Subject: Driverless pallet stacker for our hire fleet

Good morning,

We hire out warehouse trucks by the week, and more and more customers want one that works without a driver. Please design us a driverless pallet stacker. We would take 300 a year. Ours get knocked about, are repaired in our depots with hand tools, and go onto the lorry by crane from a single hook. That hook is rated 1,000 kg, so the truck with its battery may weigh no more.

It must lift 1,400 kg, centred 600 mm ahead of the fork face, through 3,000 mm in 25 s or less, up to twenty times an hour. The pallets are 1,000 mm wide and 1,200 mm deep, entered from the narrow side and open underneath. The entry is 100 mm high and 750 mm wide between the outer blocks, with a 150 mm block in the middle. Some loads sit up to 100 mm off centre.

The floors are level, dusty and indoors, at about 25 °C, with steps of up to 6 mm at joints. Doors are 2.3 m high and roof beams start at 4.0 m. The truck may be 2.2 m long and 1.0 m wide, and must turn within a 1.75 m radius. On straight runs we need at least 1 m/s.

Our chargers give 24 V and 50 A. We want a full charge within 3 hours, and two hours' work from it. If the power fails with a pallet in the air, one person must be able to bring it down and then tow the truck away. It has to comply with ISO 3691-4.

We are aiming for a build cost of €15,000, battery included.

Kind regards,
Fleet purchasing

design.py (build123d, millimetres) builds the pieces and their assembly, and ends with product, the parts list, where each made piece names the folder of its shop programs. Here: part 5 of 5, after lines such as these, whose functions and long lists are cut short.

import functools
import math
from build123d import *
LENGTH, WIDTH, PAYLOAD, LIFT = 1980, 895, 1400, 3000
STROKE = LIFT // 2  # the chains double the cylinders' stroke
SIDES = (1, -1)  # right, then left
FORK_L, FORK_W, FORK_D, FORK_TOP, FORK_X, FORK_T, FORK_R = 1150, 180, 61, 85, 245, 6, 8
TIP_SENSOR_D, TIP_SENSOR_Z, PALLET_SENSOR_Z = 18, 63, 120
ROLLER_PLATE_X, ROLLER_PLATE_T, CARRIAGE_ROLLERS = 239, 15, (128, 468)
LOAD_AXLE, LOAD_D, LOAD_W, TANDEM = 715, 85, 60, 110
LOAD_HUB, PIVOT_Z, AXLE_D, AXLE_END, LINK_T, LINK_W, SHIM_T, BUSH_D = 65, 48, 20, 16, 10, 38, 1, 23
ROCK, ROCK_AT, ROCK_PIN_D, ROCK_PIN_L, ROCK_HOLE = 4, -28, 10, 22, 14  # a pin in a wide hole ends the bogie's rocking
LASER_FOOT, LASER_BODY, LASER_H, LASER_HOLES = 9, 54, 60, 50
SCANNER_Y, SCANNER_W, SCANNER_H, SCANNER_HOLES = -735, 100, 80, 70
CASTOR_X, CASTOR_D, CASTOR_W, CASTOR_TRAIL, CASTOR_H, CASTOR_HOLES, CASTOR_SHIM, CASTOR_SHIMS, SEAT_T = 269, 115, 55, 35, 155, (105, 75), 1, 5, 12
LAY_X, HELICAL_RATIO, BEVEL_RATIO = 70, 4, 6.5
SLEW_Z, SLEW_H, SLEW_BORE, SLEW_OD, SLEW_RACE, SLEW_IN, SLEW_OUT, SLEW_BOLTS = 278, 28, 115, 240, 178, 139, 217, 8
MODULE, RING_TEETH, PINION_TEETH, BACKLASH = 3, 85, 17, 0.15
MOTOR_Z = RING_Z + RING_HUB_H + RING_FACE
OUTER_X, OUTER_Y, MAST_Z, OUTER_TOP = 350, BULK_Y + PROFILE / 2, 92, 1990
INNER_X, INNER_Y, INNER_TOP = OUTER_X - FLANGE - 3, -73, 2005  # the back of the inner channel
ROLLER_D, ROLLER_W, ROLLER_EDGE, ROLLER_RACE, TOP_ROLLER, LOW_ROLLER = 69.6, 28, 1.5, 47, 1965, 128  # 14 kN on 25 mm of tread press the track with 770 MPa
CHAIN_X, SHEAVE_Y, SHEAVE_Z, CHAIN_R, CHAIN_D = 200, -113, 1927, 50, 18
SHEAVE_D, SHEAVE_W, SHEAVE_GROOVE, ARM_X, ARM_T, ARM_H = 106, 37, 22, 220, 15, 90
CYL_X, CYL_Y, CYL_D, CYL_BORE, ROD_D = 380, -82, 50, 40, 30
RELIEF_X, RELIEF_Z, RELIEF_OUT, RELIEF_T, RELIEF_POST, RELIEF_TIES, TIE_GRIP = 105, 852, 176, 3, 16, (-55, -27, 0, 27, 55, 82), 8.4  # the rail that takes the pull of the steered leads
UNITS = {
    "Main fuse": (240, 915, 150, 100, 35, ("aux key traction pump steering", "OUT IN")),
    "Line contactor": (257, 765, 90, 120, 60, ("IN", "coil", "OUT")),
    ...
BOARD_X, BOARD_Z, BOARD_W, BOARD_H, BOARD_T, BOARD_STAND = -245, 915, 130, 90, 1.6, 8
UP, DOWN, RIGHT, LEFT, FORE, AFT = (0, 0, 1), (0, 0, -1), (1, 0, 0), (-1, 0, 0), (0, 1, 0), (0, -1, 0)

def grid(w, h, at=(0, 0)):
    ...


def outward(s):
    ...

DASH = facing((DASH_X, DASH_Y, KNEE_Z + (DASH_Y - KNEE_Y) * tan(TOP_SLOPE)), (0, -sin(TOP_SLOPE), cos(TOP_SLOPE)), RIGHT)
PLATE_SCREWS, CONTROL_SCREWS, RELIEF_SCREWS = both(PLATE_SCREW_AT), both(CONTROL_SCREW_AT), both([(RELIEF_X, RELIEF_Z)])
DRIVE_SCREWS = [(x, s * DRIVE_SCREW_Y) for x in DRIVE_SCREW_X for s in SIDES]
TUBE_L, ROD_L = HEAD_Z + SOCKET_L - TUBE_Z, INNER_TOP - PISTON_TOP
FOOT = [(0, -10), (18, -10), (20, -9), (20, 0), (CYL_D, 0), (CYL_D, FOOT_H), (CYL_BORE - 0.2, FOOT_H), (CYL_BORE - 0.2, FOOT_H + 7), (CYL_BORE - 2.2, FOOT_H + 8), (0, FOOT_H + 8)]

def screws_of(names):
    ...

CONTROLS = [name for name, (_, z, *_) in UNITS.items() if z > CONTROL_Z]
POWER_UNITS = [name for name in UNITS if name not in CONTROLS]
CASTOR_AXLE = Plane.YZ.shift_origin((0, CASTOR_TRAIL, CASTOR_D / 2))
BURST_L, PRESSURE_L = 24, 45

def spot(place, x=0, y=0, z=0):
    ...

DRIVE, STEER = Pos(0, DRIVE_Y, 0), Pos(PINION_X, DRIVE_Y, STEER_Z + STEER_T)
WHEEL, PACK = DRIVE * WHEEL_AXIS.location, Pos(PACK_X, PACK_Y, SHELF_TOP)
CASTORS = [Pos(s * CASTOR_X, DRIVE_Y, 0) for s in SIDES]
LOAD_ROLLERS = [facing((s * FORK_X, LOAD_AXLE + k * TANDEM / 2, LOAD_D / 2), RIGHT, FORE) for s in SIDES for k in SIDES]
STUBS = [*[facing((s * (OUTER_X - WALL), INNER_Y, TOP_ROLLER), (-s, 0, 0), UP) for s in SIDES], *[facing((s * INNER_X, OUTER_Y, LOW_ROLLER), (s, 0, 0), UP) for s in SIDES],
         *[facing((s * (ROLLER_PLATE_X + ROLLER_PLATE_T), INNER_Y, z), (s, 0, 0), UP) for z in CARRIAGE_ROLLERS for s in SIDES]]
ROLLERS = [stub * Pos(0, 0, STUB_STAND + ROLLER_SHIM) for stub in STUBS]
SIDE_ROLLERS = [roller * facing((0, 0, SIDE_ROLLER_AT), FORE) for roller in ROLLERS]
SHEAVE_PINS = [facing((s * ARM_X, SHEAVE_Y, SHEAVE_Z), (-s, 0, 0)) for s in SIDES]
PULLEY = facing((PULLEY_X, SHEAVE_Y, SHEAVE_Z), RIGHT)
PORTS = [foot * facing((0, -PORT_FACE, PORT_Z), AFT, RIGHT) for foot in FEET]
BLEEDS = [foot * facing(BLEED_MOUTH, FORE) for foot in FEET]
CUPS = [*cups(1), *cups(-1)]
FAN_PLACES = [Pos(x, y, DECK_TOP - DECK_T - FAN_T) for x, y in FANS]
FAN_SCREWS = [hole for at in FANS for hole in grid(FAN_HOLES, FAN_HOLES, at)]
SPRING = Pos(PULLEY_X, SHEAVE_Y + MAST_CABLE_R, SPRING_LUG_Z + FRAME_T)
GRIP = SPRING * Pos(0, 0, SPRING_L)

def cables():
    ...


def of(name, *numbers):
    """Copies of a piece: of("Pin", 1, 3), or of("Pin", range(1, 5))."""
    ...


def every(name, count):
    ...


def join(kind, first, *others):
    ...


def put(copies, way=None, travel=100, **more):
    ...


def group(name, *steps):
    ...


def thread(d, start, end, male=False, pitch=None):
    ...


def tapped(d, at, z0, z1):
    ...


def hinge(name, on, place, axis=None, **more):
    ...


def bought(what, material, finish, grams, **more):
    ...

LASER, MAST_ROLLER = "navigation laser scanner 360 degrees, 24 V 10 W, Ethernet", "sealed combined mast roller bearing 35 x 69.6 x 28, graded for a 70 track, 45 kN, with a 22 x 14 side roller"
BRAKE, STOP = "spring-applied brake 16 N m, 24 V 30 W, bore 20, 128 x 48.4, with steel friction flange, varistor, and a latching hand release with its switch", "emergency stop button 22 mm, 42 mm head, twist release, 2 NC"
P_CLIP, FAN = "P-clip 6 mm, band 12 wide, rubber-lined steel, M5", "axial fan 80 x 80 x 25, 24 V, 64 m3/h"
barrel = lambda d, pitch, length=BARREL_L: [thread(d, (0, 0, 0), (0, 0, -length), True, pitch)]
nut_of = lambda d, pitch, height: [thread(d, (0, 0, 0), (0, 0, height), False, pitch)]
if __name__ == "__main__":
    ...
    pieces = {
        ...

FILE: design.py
        "Standoff": bought("hexagon standoff M3 x 8, male and female", "brass", "brass", 2, threads=[thread(3, (0, 0, 0), (0, 0, -5), True), thread(3, (0, 0, BOARD_STAND), (0, 0, BOARD_STAND - 6))]),
        "Laser base": bought(LASER, "aluminium", "black paint", 650, threads=tapped(5, grid(LASER_HOLES, LASER_HOLES), 0, LASER_FOOT)),
        "Laser window": bought(LASER, "PC", "#d8141c plastic", 90),
        "Laser cap": bought(LASER, "aluminium", "black paint", 60),
        "Scanner": bought("safety laser scanner 275 degrees, 24 V 4 W", "aluminium", "dark grey plastic", 670, threads=tapped(6, [(s * SCANNER_HOLES / 2, 0) for s in SIDES], 0, 12)),
        "Sonar": bought("ultrasonic sensor M30 x 1.5, 24 V", "PBT", "black plastic", 110, threads=barrel(30, 1.5)),
        "Sonar nut": bought("sensor nut M30 x 1.5", "brass", "nickel", 17, threads=nut_of(30, 1.5, 5)),
        "Tip sensor": bought("photoelectric distance sensor M18 x 1, 24 V", "brass", "black plastic", 45, threads=barrel(TIP_SENSOR_D, 1)),
        "Tip sensor nut": bought("sensor nut M18 x 1", "brass", "nickel", 8, threads=nut_of(TIP_SENSOR_D, 1, 4)),
        "Pallet sensor": bought("photoelectric proximity switch M18 x 1, 24 V, with background suppression", "brass", "black plastic", 45, threads=barrel(TIP_SENSOR_D, 1)),
        "Junction box": bought("sensor junction box, 3 inputs", "ABS", "black plastic", 220),
        "Cable grip": bought("cable grip with a bail, for 6 mm cable", "stainless steel", "stainless steel", 15),
        "Height encoder": bought("absolute draw-wire safety encoder 3.5 m, 24 V, CANopen Safety", "aluminium", "black paint", 900),
        "Limit switch": bought("inductive limit switch 24 V, 10 mm range, on a foot", "PBT", "black plastic", 130),
        "P-clip band": bought(P_CLIP, "steel", "blackened steel", 4.4),
        "P-clip liner": bought(P_CLIP, "rubber EPDM", "black rubber", 0.7, flexible=True),
        "Stop button": bought(STOP, "PA6", "black plastic", 42, threads=barrel(22, 1.5, 18)),
        "Stop button head": bought(STOP, "PA6", "#d8141c plastic", 14),
        "Key switch": bought("panel key switch 22 mm, 3 positions (off, automatic, manual), 4 NO, with key", "zinc alloy", "chrome", 58, threads=barrel(22, 1.5, 18)),
        "Gauge": bought("battery gauge and warning lamp for a 22 mm hole, 24 V", "ABS", "black plastic", 40, threads=barrel(22, 1.5, 18)),
        "Dash nut": bought("panel nut M22 x 1.5", "PA6", "grey plastic", 3, threads=nut_of(22, 1.5, 5)),
        "Cover sleeve": bought("flanged compression limiter for M6, 4 long", "steel", "blackened steel", 2),
        "Cover spacer": bought("steel spacer sleeve 6.5 x 16 x 4", "steel", "zinc steel", 5),
        "Contact edge": bought("safety contact edge, rubber with switch strip, formed to order", "rubber EPDM", "#202022 rubber", 2200),
    }

    rollers = ["right top roller", "left top roller", "right low roller", "left low roller", "right lower carriage roller", "left lower carriage roller", "right upper carriage roller", "left upper carriage roller"]
    side_rollers = [name.replace("roller", "side roller") for name in rollers]
    carriers = ["frame"] * 2 + ["mast"] * 2 + ["carriage"] * 4
    hands = list(enumerate(("right", "left"), 1))
    load_rollers = [f"{hand} {end} load roller" for _, hand in hands for end in ("front", "rear")]
    on_stubs = lambda *k: [*of("Stub", *k), *of("Mast roller inner", *k), *of("Roller shim", *k)]
    on_anchors = lambda *k: [c for name in ("Anchor", "Chain end", "Anchor pin", "Anchor clip", "Anchor nut", "Lock nut") for c in of(name, *k)] + of("Anchor nut", *[n + 4 for n in k])
    pairs = lambda *names: [c for name in names for c in every(name, 2)]
    single = lambda *names: [f"{name}-1" for name in names]
    two = lambda k: (2 * k - 1, 2 * k)
    four = lambda k: range(4 * k - 3, 4 * k + 1)

    bodies = {
        "frame": ["Bulkhead-1"],
        "mast": [*pairs("Mast lip", "Crown", "Sheave arm", "Sheave back", "Keeper", "Sheave pin", "Sheave bearing inner", "Rod", "Piston", "Piston stud", "Seal", "Guide band", "Stop tube", "Rod bolt", "Circlip"),
                 *single("Right inner upright", "Left inner upright", "Right cap", "Left cap", "Low tie", "Top tie", "Cable keeper", "Pulley axle", "Pulley bearing inner", "Pulley washer", "Pulley bolt"), *on_stubs(3, 4)],
        "carriage": [*pairs("Cheek", "Cheek pin", "Roller plate", "Anchor lug", "Wire lug", "Fork", "Spar", "Inner spar", "Fork conduit", "Nose top", "Nose rim", "Tip sensor", "Junction screw"), *every("Tip sensor nut", 3), *of("Cable bush", 5, 6),
                     *single("Back plate", "Junction box", "Pallet sensor", "Cable spring", "Cable grip"), *on_stubs(5, 6, 7, 8), *on_anchors(3, 4)],
        "steering": [*single("Slewing ring inner", "Gear case", "Shaft seal", "Layshaft bearing", "Input bearing", "Gear ring", "Flag screw", "Motor housing", "Stator", "Brake flange", "Brake", "Encoder"),
                     *pairs("Taper cup", "Motor bearing", "Encoder screw"), *every("Ring screw", SLEW_BOLTS), *every("Motor screw", 4), *every("Brake screw", 3)],
        "drive wheel": [*single("Wheel shaft", "Wheel hub", "Wheel tyre"), *pairs("Taper cone"), *every("Wheel screw", 5)],
        "layshaft": ["Layshaft-1"],
        "traction rotor": [*single("Rotor", "Input shaft", "Brake disc"), *of("Key", 1, 3)],
        "steering pinion": [*single("Pinion", "Steering shaft", "Pinion set screw"), "Key-2"],
        "cable pulley": single("Pulley", "Pulley bearing outer", "Pulley circlip"),
        **{f"{hand} sheave": [f"Sheave-{k}", f"Sheave bearing outer-{k}", f"Sheave circlip-{k}"] for k, hand in hands},
        **{name: [f"Mast roller outer-{k}"] for k, name in enumerate(rollers, 1)},
        **{name: [f"Side roller-{k}"] for k, name in enumerate(side_rollers, 1)},
        **{f"{hand} bogie": [*of("Bogie link", *two(k)), *of("Bogie bush", *two(k)), *of("Bogie axle", *two(k)), *of("Shim", four(k)), *of("Load bearing inner", four(k))] for k, hand in hands},
        **{name: [f"Load roller hub-{k}", f"Load roller tyre-{k}", *of("Load bearing outer", *two(k))] for k, name in enumerate(load_rollers, 1)},
        **{f"{hand} castor": [f"Castor fork-{k}"] for k, hand in hands},
        **{f"{hand} castor wheel": [f"Castor wheel-{k}"] for k, hand in hands},
        **{f"{hand} fan": [f"Fan rotor-{k}"] for k, hand in hands},
    }

    uprights, horns, inner_uprights, caps, guards, shields, panels = [single(f"Right {name}", f"Left {name}") for name in ("upright", "roller horn", "inner upright", "cap", "guard", "shield", "panel")]
    rails = [f"{name}-{k}" for k in (1, 2) for name in ("Leg rail", "Inner rail")]
    # Welds are MAG fillets, TIG on the thin conduits. Those along the legs, under the forks and at the mast's lips and horns lie in bevels and are ground flush.
    # At the forks' heels and the front of the mast's feet their toes are ground. Stubs and sheave pins are pressed into bored holes (driven into drilled ones
    # in the long inner uprights), and then welded in their grooves; a sheave pin has a 5 mm fillet round its collar too.
    joins = [
        *join("weld", "Bulkhead-1", *rails, *pairs("Side frame", "Mast foot"), *uprights, "Tray-1"),
        *join("weld", "Cross wall-1", *rails, *pairs("Side frame", "Castor seat"), "Shelf-1", "Tray-1"),
        *join("weld", "Shelf-1", *pairs("Side frame", "End pin", "Corner post")),
        *join("weld", "Rear floor-1", *pairs("Side frame", "Corner post")),
        *join("weld", "Crossbar-1", *uprights, "Lifting eye-1"),
        *join("weld", "Top tie-1", *caps, *pairs("Sheave arm", "Keeper"), "Cable keeper-1"),
        *join("weld", "Low tie-1", *inner_uprights),
        *join("weld", "Back plate-1", *pairs("Cheek", "Roller plate", "Fork", "Spar", "Inner spar", "Wire lug")),
        *join("weld", "Skirt-1", *every("Skirt boss", 4)),
        *join("weld", "Side frame-2", "Service panel-1"),
        *[j for pin_, hole in zip([*of("Stub", 1, 2, 5, 6, 7, 8), *pairs("Sheave pin")], [*horns, *pairs("Roller plate", "Roller plate", "Sheave arm")]) for kind in ("press", "weld") for j in join(kind, hole, pin_)],
        *[j for pin_ in pairs("Drive plate pin") for j in join("press", pin_, "Drive plate-1", "Shelf-1")],
        *[j for k in (1, 2) for j in (
            *[j for plate_ in of("Leg plate", *two(k)) for j in join("weld", plate_, f"Leg rail-{k}", f"Inner rail-{k}")],
            *join("weld", f"Side frame-{k}", f"Cup pad-{k}", f"Castor seat-{k}", guards[k - 1], "Tray-1"),
            *join("weld", f"Mast foot-{k}", f"Leg rail-{k}", f"Leg plate-{2 * k}"),
            *join("weld", f"Foot gusset-{k}", f"Leg rail-{k}", f"Mast foot-{k}"),
            *join("weld", uprights[k - 1], f"Mast foot-{k}", horns[k - 1], f"Saddle-{k}", f"Mast conduit-{k}"),
            *join("weld", f"Cylinder tube-{k}", f"Cylinder foot-{k}", f"Cylinder head-{k}"),
            *join("weld", inner_uprights[k - 1], f"Mast lip-{k}", f"Stub-{k + 2}", caps[k - 1], f"Sheave back-{k}"),
            *join("weld", caps[k - 1], f"Mast lip-{k}", f"Crown-{k}"),
            *join("weld", f"Sheave arm-{k}", f"Sheave back-{k}"),
            *join("weld", f"Roller plate-{k}", f"Anchor lug-{k}"),
            *join("weld", f"Inner spar-{k}", f"Anchor lug-{k}"),
            *join("weld", f"Cheek-{k}", f"Cheek pin-{k}", f"Spar-{k}"),
            *join("weld", f"Fork-{k}", f"Spar-{k}", f"Inner spar-{k}", f"Nose top-{k}", f"Fork conduit-{k}"),
            *join("weld", f"Nose rim-{k}", f"Spar-{k}", f"Inner spar-{k}", f"Nose top-{k}"),
            *[j for axle_ in of("Bogie axle", *two(k)) for j in join("press", axle_, *of("Bogie link", *two(k)))],
            *join("press", f"Sheave bearing outer-{k}", f"Sheave-{k}"),
            *join("press", f"Gland-{k}", f"Wiper-{k}", f"Rod bush-{k}"),
            *join("rests", f"Stop tube-{k}", f"Piston-{k}"),
            *join("press", f"Mast conduit-{k}", *of("Conduit grommet", k, k + 2)),
            *join("snap", f"Seal-{k}", f"Piston-{k}"),
            *join("clamp", f"Strap-{k}", f"Cylinder tube-{k}"),
            *join("glue", f"Cover spacer-{k}", "Stay-1"))],
        *[j for k in range(1, 5) for j in (*join("press", f"Bogie bush-{k}", f"Bogie link-{k}"), *join("press", f"Rock pin-{k}", rails[k - 1]), *join("press", f"Load roller hub-{k}", *of("Load bearing outer", *two(k))),
                                           *join("press", f"Bogie axle-{k}", *of("Load bearing inner", *two(k))), *join("linked", f"Chain end-{k}", f"Anchor pin-{k}"), *join("snap", f"Anchor clip-{k}", f"Anchor pin-{k}"))],  # a chain's end link is free to turn on its pin
        *[[f"Mast roller inner-{k}", f"Stub-{k}", "rests"] for k in range(1, len(STUBS) + 1)],  # the web that its side roller runs on keeps it there
        *join("tie", "Relief rail-1", *every("Cable tie", len(RELIEF_TIES))),
        *[[f"Cable bush-{k}", wall, "press"] for k, wall in enumerate(["Shelf-1", "Shelf-1", "Rear floor-1", "Bulkhead-1", *pairs("Inner spar")], 1)],
        *join("press", "Pulley bearing outer-1", "Pulley-1"),
        *join("glue", "Contact edge-1", "Skirt-1"),
    ]

    joints = [
        hinge("steering", "frame", DRIVE * Pos(0, 0, SLEW_Z + SLEW_H / 2), range=[-90, 90]),
        hinge("drive wheel", "steering", WHEEL),
        {"name": "mast", "type": "slide", "on": "frame", "moves": "mast", "at": [0, INNER_Y, MAST_Z], "axis": list(UP), "range": [0, STROKE]},
        {"name": "carriage", "type": "slide", "on": "mast", "moves": "carriage", "at": [0, INNER_Y, CARRIAGE_ROLLERS[0]], "axis": list(UP), "range": [0, LIFT - STROKE]},  # with the mast's own stroke, 3,000 mm of lift
        hinge("layshaft", "steering", DRIVE * Pos(LAY_X, 0, 215)),
        hinge("traction rotor", "steering", DRIVE * Pos(0, 0, MOTOR_Z)),
        hinge("steering pinion", "frame", STEER),
        hinge("cable pulley", "mast", PULLEY),
        *[hinge(f"{hand} sheave", "mast", SHEAVE_PINS[k - 1] * Pos(0, 0, ARM_X - CHAIN_X)) for k, hand in hands],
        *[hinge(name, on, place * Pos(0, 0, ROLLER_W / 2)) for name, on, place in zip(rollers, carriers, ROLLERS)],
        *[hinge(name, on, place) for name, on, place in zip(side_rollers, carriers, SIDE_ROLLERS)],
        *[hinge(f"{hand} bogie", "frame", Pos(s * FORK_X, LOAD_AXLE, PIVOT_Z), RIGHT, range=[-ROCK, ROCK], holds_by="load") for (_, hand), s in zip(hands, SIDES)],  # they rock over sills and joints in the floor
        *[hinge(name, name.split()[0] + " bogie", place) for name, place in zip(load_rollers, LOAD_ROLLERS)],
        *[hinge(f"{hand} castor", "frame", CASTORS[k - 1] * Pos(0, 0, CASTOR_H - 15)) for k, hand in hands],
        *[hinge(f"{hand} castor wheel", f"{hand} castor", CASTORS[k - 1] * CASTOR_AXLE.location) for k, hand in hands],
        *[hinge(f"{hand} fan", "frame", FAN_PLACES[k - 1]) for k, hand in hands],
    ]

    out = lambda k: (3 - 2 * k, 0, 0)
    inward = lambda k: (2 * k - 3, 0, 0)
    way = lambda place: tuple(place.z_axis.direction)
    fit_roller = lambda k: [put(names, way(STUBS[k - 1]), 30) for names in (f"Roller shim-{k}", [f"Mast roller inner-{k}", f"Mast roller outer-{k}", f"Side roller-{k}"])]
    chain_end = lambda k: group(f"anchor {k}", put(f"Anchor-{k}"), put(f"Chain end-{k}", UP, 40), put(f"Anchor pin-{k}", out(2 - k % 2), 40), put(f"Anchor clip-{k}", UP, 20), put(f"Anchor nut-{k}", DOWN, 130))
    fit_anchor = lambda k: [chain_end(k), put([f"@anchor {k}"], UP, 130), put(f"Anchor nut-{k + 4}", DOWN, 60), put(f"Lock nut-{k}", DOWN, 50)]
    roller_group = lambda k: group(f"load roller {k}", put([f"Load roller hub-{k}", f"Load roller tyre-{k}"]),
                                   *[put([f"Load bearing inner-{n}", f"Load bearing outer-{n}"], side_, 30) for n, side_ in zip(two(k), (RIGHT, LEFT))],
                                   put(f"Bogie axle-{k}", RIGHT, 110), *[put(f"Shim-{n}", side_, 20) for n, side_ in zip(two(k), (RIGHT, LEFT))])
    power_screws = len(screws_of(POWER_UNITS))
    order = [
        # the chassis is welded
        put("Bulkhead-1"),
        *[step for k in (1, 2) for step in (group(f"leg {k}", put(f"Inner rail-{k}"), put(of("Leg plate", *two(k)), out(k)), put(f"Leg rail-{k}", out(k))), put([f"@leg {k}"], DOWN, 80))],
        put("Tray-1", AFT), put("Cross wall-1", AFT), put(pairs("Mast foot"), FORE, 150), put(pairs("Foot gusset"), DOWN, 60),
        *[step for k in (1, 2) for step in (group(f"horn {k}", put(horns[k - 1]), put(f"Stub-{k}", inward(k), 30)),
                                            group(f"upright {k}", put(uprights[k - 1]), put([f"@horn {k}"], UP), put(f"Saddle-{k}", out(k), 50), put(f"Mast conduit-{k}", inward(k), 30)), put([f"@upright {k}"], FORE, 200))],
        put("Crossbar-1", AFT), put("Lifting eye-1", UP),
        put(pairs("Castor seat"), AFT), group("shelf", put("Shelf-1"), put(pairs("End pin"), DOWN, 40)), put(["@shelf"], UP),
        *[step for k in (1, 2) for step in (group(f"side frame {k}", put(f"Side frame-{k}"), put([f"Cup pad-{k}", *["Service panel-1"] * (k - 1)], inward(k), 30)), put([f"@side frame {k}"], out(k)))],
        put("Rear floor-1", AFT), put(pairs("Corner post"), AFT),
        *[put(guards[k - 1], out(k)) for k in (1, 2)], put(pairs("Crossbar rear screw"), AFT, 30), put(of("Cable bush", 1, 2, 3), UP, 20), put("Cable bush-4", AFT, 20), put(of("Conduit grommet", 1, 2), UP, 20), put(of("Conduit grommet", 3, 4), DOWN, 20),
        # wheels
        *[step for k in (1, 2) for step in (
            *map(roller_group, two(k)),
            *[group(f"link {n}", put(f"Bogie link-{n}"), put(f"Bogie bush-{n}", RIGHT, 20)) for n in two(k)],
            group(f"bogie {k}", put([f"@link {2 * k}"]), *[put([f"@load roller {n}"], RIGHT, 30) for n in two(k)], put([f"@link {2 * k - 1}"], RIGHT, 30)),
            put([f"@bogie {k}"], UP), put(f"Bogie pin-{k}", out(k), 150), put(of("Bogie set screw", *two(k)), UP, 30), put(f"Rock pin-{2 * k - 1}", out(k), 40), put(f"Rock pin-{2 * k}", inward(k), 40),
            *[put(f"Castor shim-{n}", DOWN, 200) for n in range(k * CASTOR_SHIMS, (k - 1) * CASTOR_SHIMS, -1)], put([f"Castor plate-{k}", f"Castor fork-{k}", f"Castor wheel-{k}"], DOWN, 200), put(of("Castor screw", four(k)), DOWN, 40))],
        # electrics
        group("tee", put("Tee-1"), put("Pressure sensor-1", AFT, 30)), put(["@tee"], AFT, 60), put(pairs("Tee screw"), AFT, 30),
        group("electrics", put("Electrical plate-1"), put(single(*POWER_UNITS), AFT), put(every("Unit screw", power_screws), AFT, 30), put(every("Standoff", 4), AFT, 20), put("Board-1", AFT, 30), put(every("Board screw", 4), AFT, 20),
              put(pairs("Relief post"), AFT, 30), put(pairs("Post screw"), FORE, 30), put("Relief rail-1", AFT, 30), put(pairs("Rail screw"), AFT, 30), put(every("Cable tie", len(RELIEF_TIES)), in_place="tied")),
        put(["@electrics"], AFT, 650), put(every("Plate screw", len(PLATE_SCREWS)), AFT, 650),
        group("controls", put("Control plate-1"), put(single(*CONTROLS), AFT), put(every("Unit screw", len(screws_of(UNITS)))[power_screws:], AFT, 30)),
        put(["@controls"], AFT, 650), put(every("Plate screw", len(PLATE_SCREWS + CONTROL_SCREWS))[len(PLATE_SCREWS):], AFT, 650),
        # drive unit and steering
        group("drive plate", put("Drive plate-1"), put(single("Slewing ring outer", "Slewing ring inner"), DOWN, 50), put(every("Slewing screw", SLEW_BOLTS), DOWN, 50)),
        put(["@drive plate"], UP), put(pairs("Drive plate pin"), UP, 60), put(every("Drive plate screw", len(DRIVE_SCREWS)), UP, 50),
        group("drive unit", put([*single("Gear case", "Wheel shaft", "Shaft seal", "Layshaft", "Layshaft bearing", "Input shaft", "Input bearing"), *pairs("Taper cup", "Taper cone")]),
              put(single("Wheel hub", "Wheel tyre"), LEFT, 150), put(every("Wheel screw", 5), LEFT, 40)),
        put(["@drive unit"], DOWN, 380), put("Gear ring-1", UP), put(every("Ring screw", SLEW_BOLTS), UP, 90), put("Flag screw-1", UP, 30),
        group("traction motor", put([*single("Motor housing", "Stator", "Rotor"), *pairs("Motor bearing")]), put(of("Key", 1, 3), RIGHT, 20), put(single("Brake flange", "Brake", "Brake disc"), UP), put(every("Brake screw", 3), UP, 80),
              put("Encoder-1", UP, 40), put(pairs("Encoder screw"), UP, 20)),
        put(["@traction motor"], UP, 200), put(every("Motor screw", 4), UP, 40),
        group("steering gear", put("Steering plate-1"), put(single("Steering motor", "Steering shaft"), UP, 60), put(every("Steering motor screw", 4), UP, 30), put("Key-2", RIGHT, 20), put("Pinion-1", DOWN, 50),
              put("Pinion set screw-1", LEFT, 20), put("Zero sensor-1", UP, 40), put("Zero sensor nut-1", UP, 50)),
        put(every("Steering spacer", 3), UP), put(["@steering gear"], UP), put(every("Steering plate screw", 3), UP, 80),
        # cylinders
        *[step for k in (1, 2) for step in (
            group(f"piston {k}", put(f"Piston-{k}"), put(f"Seal-{k}", DOWN, 30), put(f"Guide band-{k}", in_place="wound"), put(f"Piston stud-{k}", UP, 30), put(f"Rod-{k}", UP, 30), put(f"Stop tube-{k}", UP, ROD_L + 20)),
            group(f"gland {k}", put(f"Gland-{k}"), put(f"Rod bush-{k}", UP, 50), put(f"Wiper-{k}", UP, 30)),
            group(f"cylinder {k}", put(f"Cylinder tube-{k}"), put(f"Cylinder foot-{k}", DOWN, 30), put(f"Cylinder head-{k}", UP, 50), put([f"@piston {k}"], UP, ROD_L), put([f"@gland {k}"], UP, 130)),
            put([f"@cylinder {k}"], path=[[0, 0, 15], [0, 0, 2000]]), put(f"Bleed screw-{k}", way(BLEEDS[k - 1]), 30),
            *[put(names, path=[list(PORTS[k - 1].z_axis.direction * 16), list(Vector(out(k)) * 100)]) for names in ([f"Bonded seal ring-{k}", f"Bonded seal lip-{k}"], f"Burst valve-{k}")], put(f"Strap-{k}", out(k), 50), put(of("Strap screw", four(k)), out(k), 30))],
        *fit_roller(1), *fit_roller(2), *fit_anchor(1), *fit_anchor(2),
        put("Height encoder-1", FORE), put(pairs("Height encoder screw"), FORE, 30), put("Limit switch-1", UP), put(single("P-clip band", "P-clip liner"), UP), put(every("Crossbar screw", 3), UP, 30),
        # carriage and inner mast are welded, put together, and hung into the outer mast through its notches
        *[group(f"fork {k}", put(f"Fork-{k}"), put([f"Spar-{k}", f"Inner spar-{k}", f"Fork conduit-{k}"], DOWN, 80), put(f"Nose top-{k}", FORE), put(f"Nose rim-{k}", DOWN, 70)) for k in (1, 2)],
        *[group(f"roller plate {k}", put(f"Roller plate-{k}"), put(of("Stub", k + 4, k + 6), out(k), 30)) for k in (1, 2)],
        group("carriage", put("Back plate-1"), *[put([f"@roller plate {k}"], AFT) for k in (1, 2)], put(pairs("Anchor lug"), AFT),
              *[put([f"@fork {k}"], DOWN, 330) for k in (1, 2)], put(pairs("Wire lug"), AFT), *[put(f"Cheek-{k}", out(k)) for k in (1, 2)], put(pairs("Cheek pin"), FORE, 50),
              *[step for k in range(5, 9) for step in fit_roller(k)], *fit_anchor(3), *fit_anchor(4),
              *[put(f"Cable bush-{k + 4}", inward(k), 20) for k in (1, 2)], put([*pairs("Tip sensor"), "Pallet sensor-1"], FORE, 70), put(every("Tip sensor nut", 3), AFT, 60),
              put("Junction box-1", AFT), put(pairs("Junction screw"), AFT, 30), put("Cable spring-1", AFT, 60), put("Cable grip-1", UP, 60)),
        *[group(f"inner upright {k}", put(inner_uprights[k - 1]), put([f"Stub-{k + 2}", f"Mast lip-{k}"], out(k), 40), put(caps[k - 1], UP, 60), put(f"Crown-{k}", UP, 40)) for k in (1, 2)],
        *[group(f"sheave arm {k}", put(f"Sheave arm-{k}"), put(f"Sheave pin-{k}", inward(k), 30), put(f"Sheave back-{k}", out(k), 40)) for k in (1, 2)],
        *[group(f"sheave {k}", put(f"Sheave-{k}"), put([f"Sheave bearing inner-{k}", f"Sheave bearing outer-{k}"], inward(k), 40), put(f"Sheave circlip-{k}", inward(k), 20)) for k in (1, 2)],
        group("pulley", put("Pulley-1"), put(single("Pulley bearing inner", "Pulley bearing outer"), RIGHT, 30), put("Pulley circlip-1", RIGHT, 20)),
        group("inner mast", put("Top tie-1"), put(pairs("Keeper"), DOWN, 50), put("Cable keeper-1", DOWN, 60), *[put([f"@inner upright {k}"], FORE, 150) for k in (1, 2)], put("Low tie-1", AFT, 40), *[put([f"@sheave arm {k}"], DOWN, 60) for k in (1, 2)],
              *fit_roller(3), *fit_roller(4), *[step for k in (1, 2) for step in (put([f"@sheave {k}"], inward(k), 50), put(f"Circlip-{k}", inward(k), 20))],
              put("Pulley axle-1", RIGHT, 30), put(["@pulley"], RIGHT, 40), put("Pulley washer-1", RIGHT, 20), put("Pulley bolt-1", RIGHT, 80), put(["@carriage"], DOWN, 520)),
        put(["@inner mast"], path=[[0, 0, TOP_ROLLER - 72 - LOW_ROLLER], [0, 300, 0]]), put(pairs("Rod bolt"), UP, 80),
        *[step for k in (1, 2) for step in (put(shields[k - 1], AFT, 60), put(of("Shield screw", range(3 * k - 2, 3 * k + 1)), out(k), 30))],
        # power pack, sensors and battery
        group("power pack", put("Tank-1"), put("Pump-1", UP, 220), put("Pump motor-1", UP), put(every("Pump screw", 4), UP, 110), put("Lowering valve-1", FORE, 40), put("Hand valve-1", LEFT, 40)),
        put(["@power pack"], path=[[0, 0, 30], [0, -400, 0]]), put(every("Pack screw", 4), UP, 40),
        put(single("Isolator", "Charging socket", "Pendant socket", "Reset button"), LEFT), put([*single("Isolator nut", "Charging socket nut"), *pairs("Service nut")], RIGHT, 60),
        group("deck", put("Deck-1"), put(single("Laser base", "Laser window", "Laser cap"), UP), put(every("Laser screw", 4), DOWN, 120),
              *[put([f"Fan frame-{k}", f"Fan rotor-{k}"], DOWN, 50) for k in (1, 2)], put(pairs("Fan filter"), UP, 30),
              put(of("Fan nut", 1, 2, 5, 6), RIGHT, 15), put(of("Fan nut", 3, 4, 7, 8), LEFT, 15), put(every("Fan screw", len(FAN_SCREWS)), UP, 30)),
        put(["@deck"], UP, 150), put(every("Deck screw", 4), AFT, 30),
        put("Scanner-1", AFT, 150), put(pairs("Scanner screw"), DOWN, 30),
        group("stay", put("Stay-1"), put("Sonar-1", AFT, 70), put("Sonar nut-1", FORE, 60), put(pairs("Cover spacer"), AFT, 20)),
        put(["@stay"], AFT), put(pairs("Stay foot screw"), AFT, 30), put(pairs("Stay head screw"), UP, 20),
        put("Battery-1", RIGHT, 800), *[put(f"Battery screw-{k}", path=[[0, 0, 30], list(Vector(out(k)) * 100)]) for k in (1, 2)],
        # skirt and covers: panels and cover come off with the skirt in place
        group("skirt", put("Skirt-1"), *[put(of("Skirt boss", *two(k)), inward(k), 30) for k in (1, 2)], put("Contact edge-1", DOWN)),
        put(["@skirt"], AFT, 780), *[put(of("Skirt screw", *two(k)), tuple(outward(3 - 2 * k)), 30) for k in (1, 2)],
        group("cover", put("Cover-1"), put("Dash-1", way(DASH), 20), put(single("Stop button", "Stop button head"), way(DASH), 70), put("Key switch-1, Gauge-1", way(DASH), 70), put(every("Dash nut", 3), tuple(-DASH.z_axis.direction), 50)),
        put(["@cover"], path=[[0, -8, 0], [0, 0, 20], [0, -650, 0]]), put(pairs("Cover sleeve"), AFT, 20), put(pairs("Rear cover screw"), AFT, 30),
        *[put(names, tuple(outward(3 - 2 * k)), 30) for k in (1, 2) for names in (of("Cover sleeve", range(4 * k - 1, 4 * k + 3)), of("Side cover screw", four(k)))],
        *[put(panels[k - 1], path=[list(CUPS[2 * k - 1].z_axis.direction * 8), [0, 0, 20], list(CUPS[2 * k - 1].z_axis.direction * 60)]) for k in (1, 2)],
        *[put(f"{name}-{k}", way(place), 30) for k, place in enumerate(CUPS, 1) for name in ("Panel cup", "Panel screw")],
    ]

    product = {
        "name": "Driverless 1.4 t pallet stacker",
        "yearly": 300,
        "pieces": pieces,
        "bodies": bodies,
        "joins": joins,
        "joints": joints,
        "stops": [{"joint": "mast", "at": 0, "between": ["Right inner upright-1", "Mast foot-1"]}, {"joint": "mast", "at": STROKE, "between": ["Stop tube-1", "Gland-1"]},
                  {"joint": "carriage", "at": 0, "between": ["Roller plate-1", "Mast foot-1"]}, {"joint": "carriage", "at": LIFT - STROKE, "between": ["Roller plate-1", "Right cap-1"]},
                  *[{"joint": f"{hand} bogie", "at": s * ROCK, "between": [f"Bogie link-{2 * k}", f"Rock pin-{k + 1}"]} for k, hand in hands for s in SIDES]],
        "couples": [{"follows": "carriage", "drive": "mast", "ratio": 1, "cable": True},  # the leaf chains
                    {"follows": "steering pinion", "drive": "steering", "ratio": -RING_TEETH / PINION_TEETH, "between": ["Pinion-1", "Gear ring-1"]},
                    {"follows": "layshaft", "drive": "drive wheel", "ratio": BEVEL_RATIO, "between": ["Layshaft-1", "Wheel shaft-1"], "unit": True},
                    {"follows": "traction rotor", "drive": "layshaft", "ratio": -HELICAL_RATIO, "between": ["Input shaft-1", "Layshaft-1"], "unit": True}],
        "drives": [{"joint": "drive wheel", "by": ["Stator-1", "Rotor-1"], "rated": 113, "peak": 270, "speed": 600, "brake": True},  # 4.6 N m at 2600 rpm and 75 A through 26:1; the peak is at 180 A
                   {"joint": "steering", "by": ["Steering motor-1", "Steering shaft-1"], "rated": 165, "peak": 330, "speed": 45},  # 0.52 N m at 3000 rpm through 400:1
                   {"joint": "mast", "by": ["Cylinder tube-1", "Rod-1"], "rated": 33900, "peak": 40200, "speed": 70, "brake": True}],  # two 40 mm bores at 135 and 160 bar, of which one is named; the brake is the pump's check valve and the shut lowering valve
        "springs": [{"copy": "Cable spring-1", "from": ["carriage", list(SPRING.position)], "to": ["carriage", list(GRIP.position)]}],
        "tools": [{"on": "Fork-1", "at": [0, 600, FORK_TOP], "payload_kg": PAYLOAD}],
        "carries": [{"on": pairs("Fork"), "newtons": round(PAYLOAD * 9.81)}],
        "rolls": {"along": list(FORE), "driven_by": "drive wheel",
                  "wheels": [["drive wheel", "Wheel tyre-1"], *[[name, f"Load roller tyre-{k}"] for k, name in enumerate(load_rollers, 1)], *[[f"{hand} castor wheel", f"Castor wheel-{k}"] for k, hand in hands]]},
        # Rails: the battery gives 24 V, 250 A through its plug, the isolator on the service panel and the main fuse. Two contactors in series pass it to the traction drive (180 A; motor on three 16 mm2 leads,
        # encoder), the pump drive (250 A; motor on two 35 mm2 leads) and, through a 30 A fuse, the steering drive (25 A; motor, absolute encoder, zero sensor).
        # One contact of the key switch feeds the three drives' key inputs from a 5 A fuse ahead of the contactors: they stay on the bus, and charge their own capacitors before the contactors close.
        # The other starts the converter, behind the 15 A fuse: 24 V, 12 A for the computer (laser, gauge, antenna), the two fans (0.1 A each), the safety controller and the board (sonar, limit switch, pressure sensor,
        # fork-tip and pallet sensors through the mast cable, horn, and the lowering valve's current). CAN links computer, drives, board and the battery's management. Every lead ends in a keyed plug or a lug.
        # The safety controller reads stop button, contact edge, scanner, the encoder's second output, steering angle, fork height, the charging socket's pilot, the key's mode contacts,
        # the reset button, the pendant's socket and, through the brake's lead, the switch of its hand release. It has an output and a mirror-contact input for each contactor,
        # a two-channel STO lead to each drive, a two-pole output for the brake, and a relay in the lowering valve's lead: both coils are cut on their DC side, against a varistor.
        # Stop button and edge take all of these away at once. The scanner's field, switched by speed and angle, stops the truck on its motor and then sets STO and brake; the contactors stay closed.
        # Forks first, or with the forks over 300 mm, more than 0.3 m/s stops it too; with the charger plugged in, STO and brake stay set. The pressure tells load, overload and slack chains.
        # No sensor looks along the flanks, so it holds the speed to TURN_SPEEDS, on both encoders' channels: the computer slows before it steers further, and more speed than the angle allows sets STO and brake.
        # A flank then swings out at 0.18 m/s at most; pivoting, the laden truck stops within the contact edge's 20 mm. After any stop by button or edge it waits for the reset button.
        # With the key at manual it moves only while the pendant's enabling switch is held, at 0.3 m/s at most. Without current, a key opens the hand valve and lets the load down,
        # and with the cover off the brake's lever is latched open for towing; the truck doesn't drive until it is back.
        # The fans blow filtered air down over the controls and the drives; it leaves round the shelf, through the tray's notches and over the deck.
        "cables": cables(),
        "order": order,
        "show": [{"move": {"drive wheel": -300}, "seconds": 1.2}, {"move": {"mast": STROKE}, "seconds": 2}, {"move": {"mast": 100}, "seconds": 1.6},
                 {"move": {"drive wheel": 0}, "seconds": 1}, {"move": {"steering": 90}, "seconds": 0.7}, {"move": {"steering": 0, "mast": 0}, "seconds": 0.7}],
        "spec": {"size": [LENGTH, WIDTH, None], "grams": 880000, "volts": 24, "loads": [{"in": "Cylinder tube-1", "bar": 160}],
                 "flows": [{"of": "oil", "bar": 160, "in": list(spot(PORTS[0], z=BURST_L)), "out": [CYL_X, CYL_Y, MAST_Z + FOOT[-1][1]], "bore": 8}],  # from the hose to the room under the piston
                 "work": [{"drive": "mast", "by": "fluid", "out": "carriage", "travel": LIFT - STROKE, "newtons": round(PAYLOAD * 9.81), "rated": 33900}]},
    }
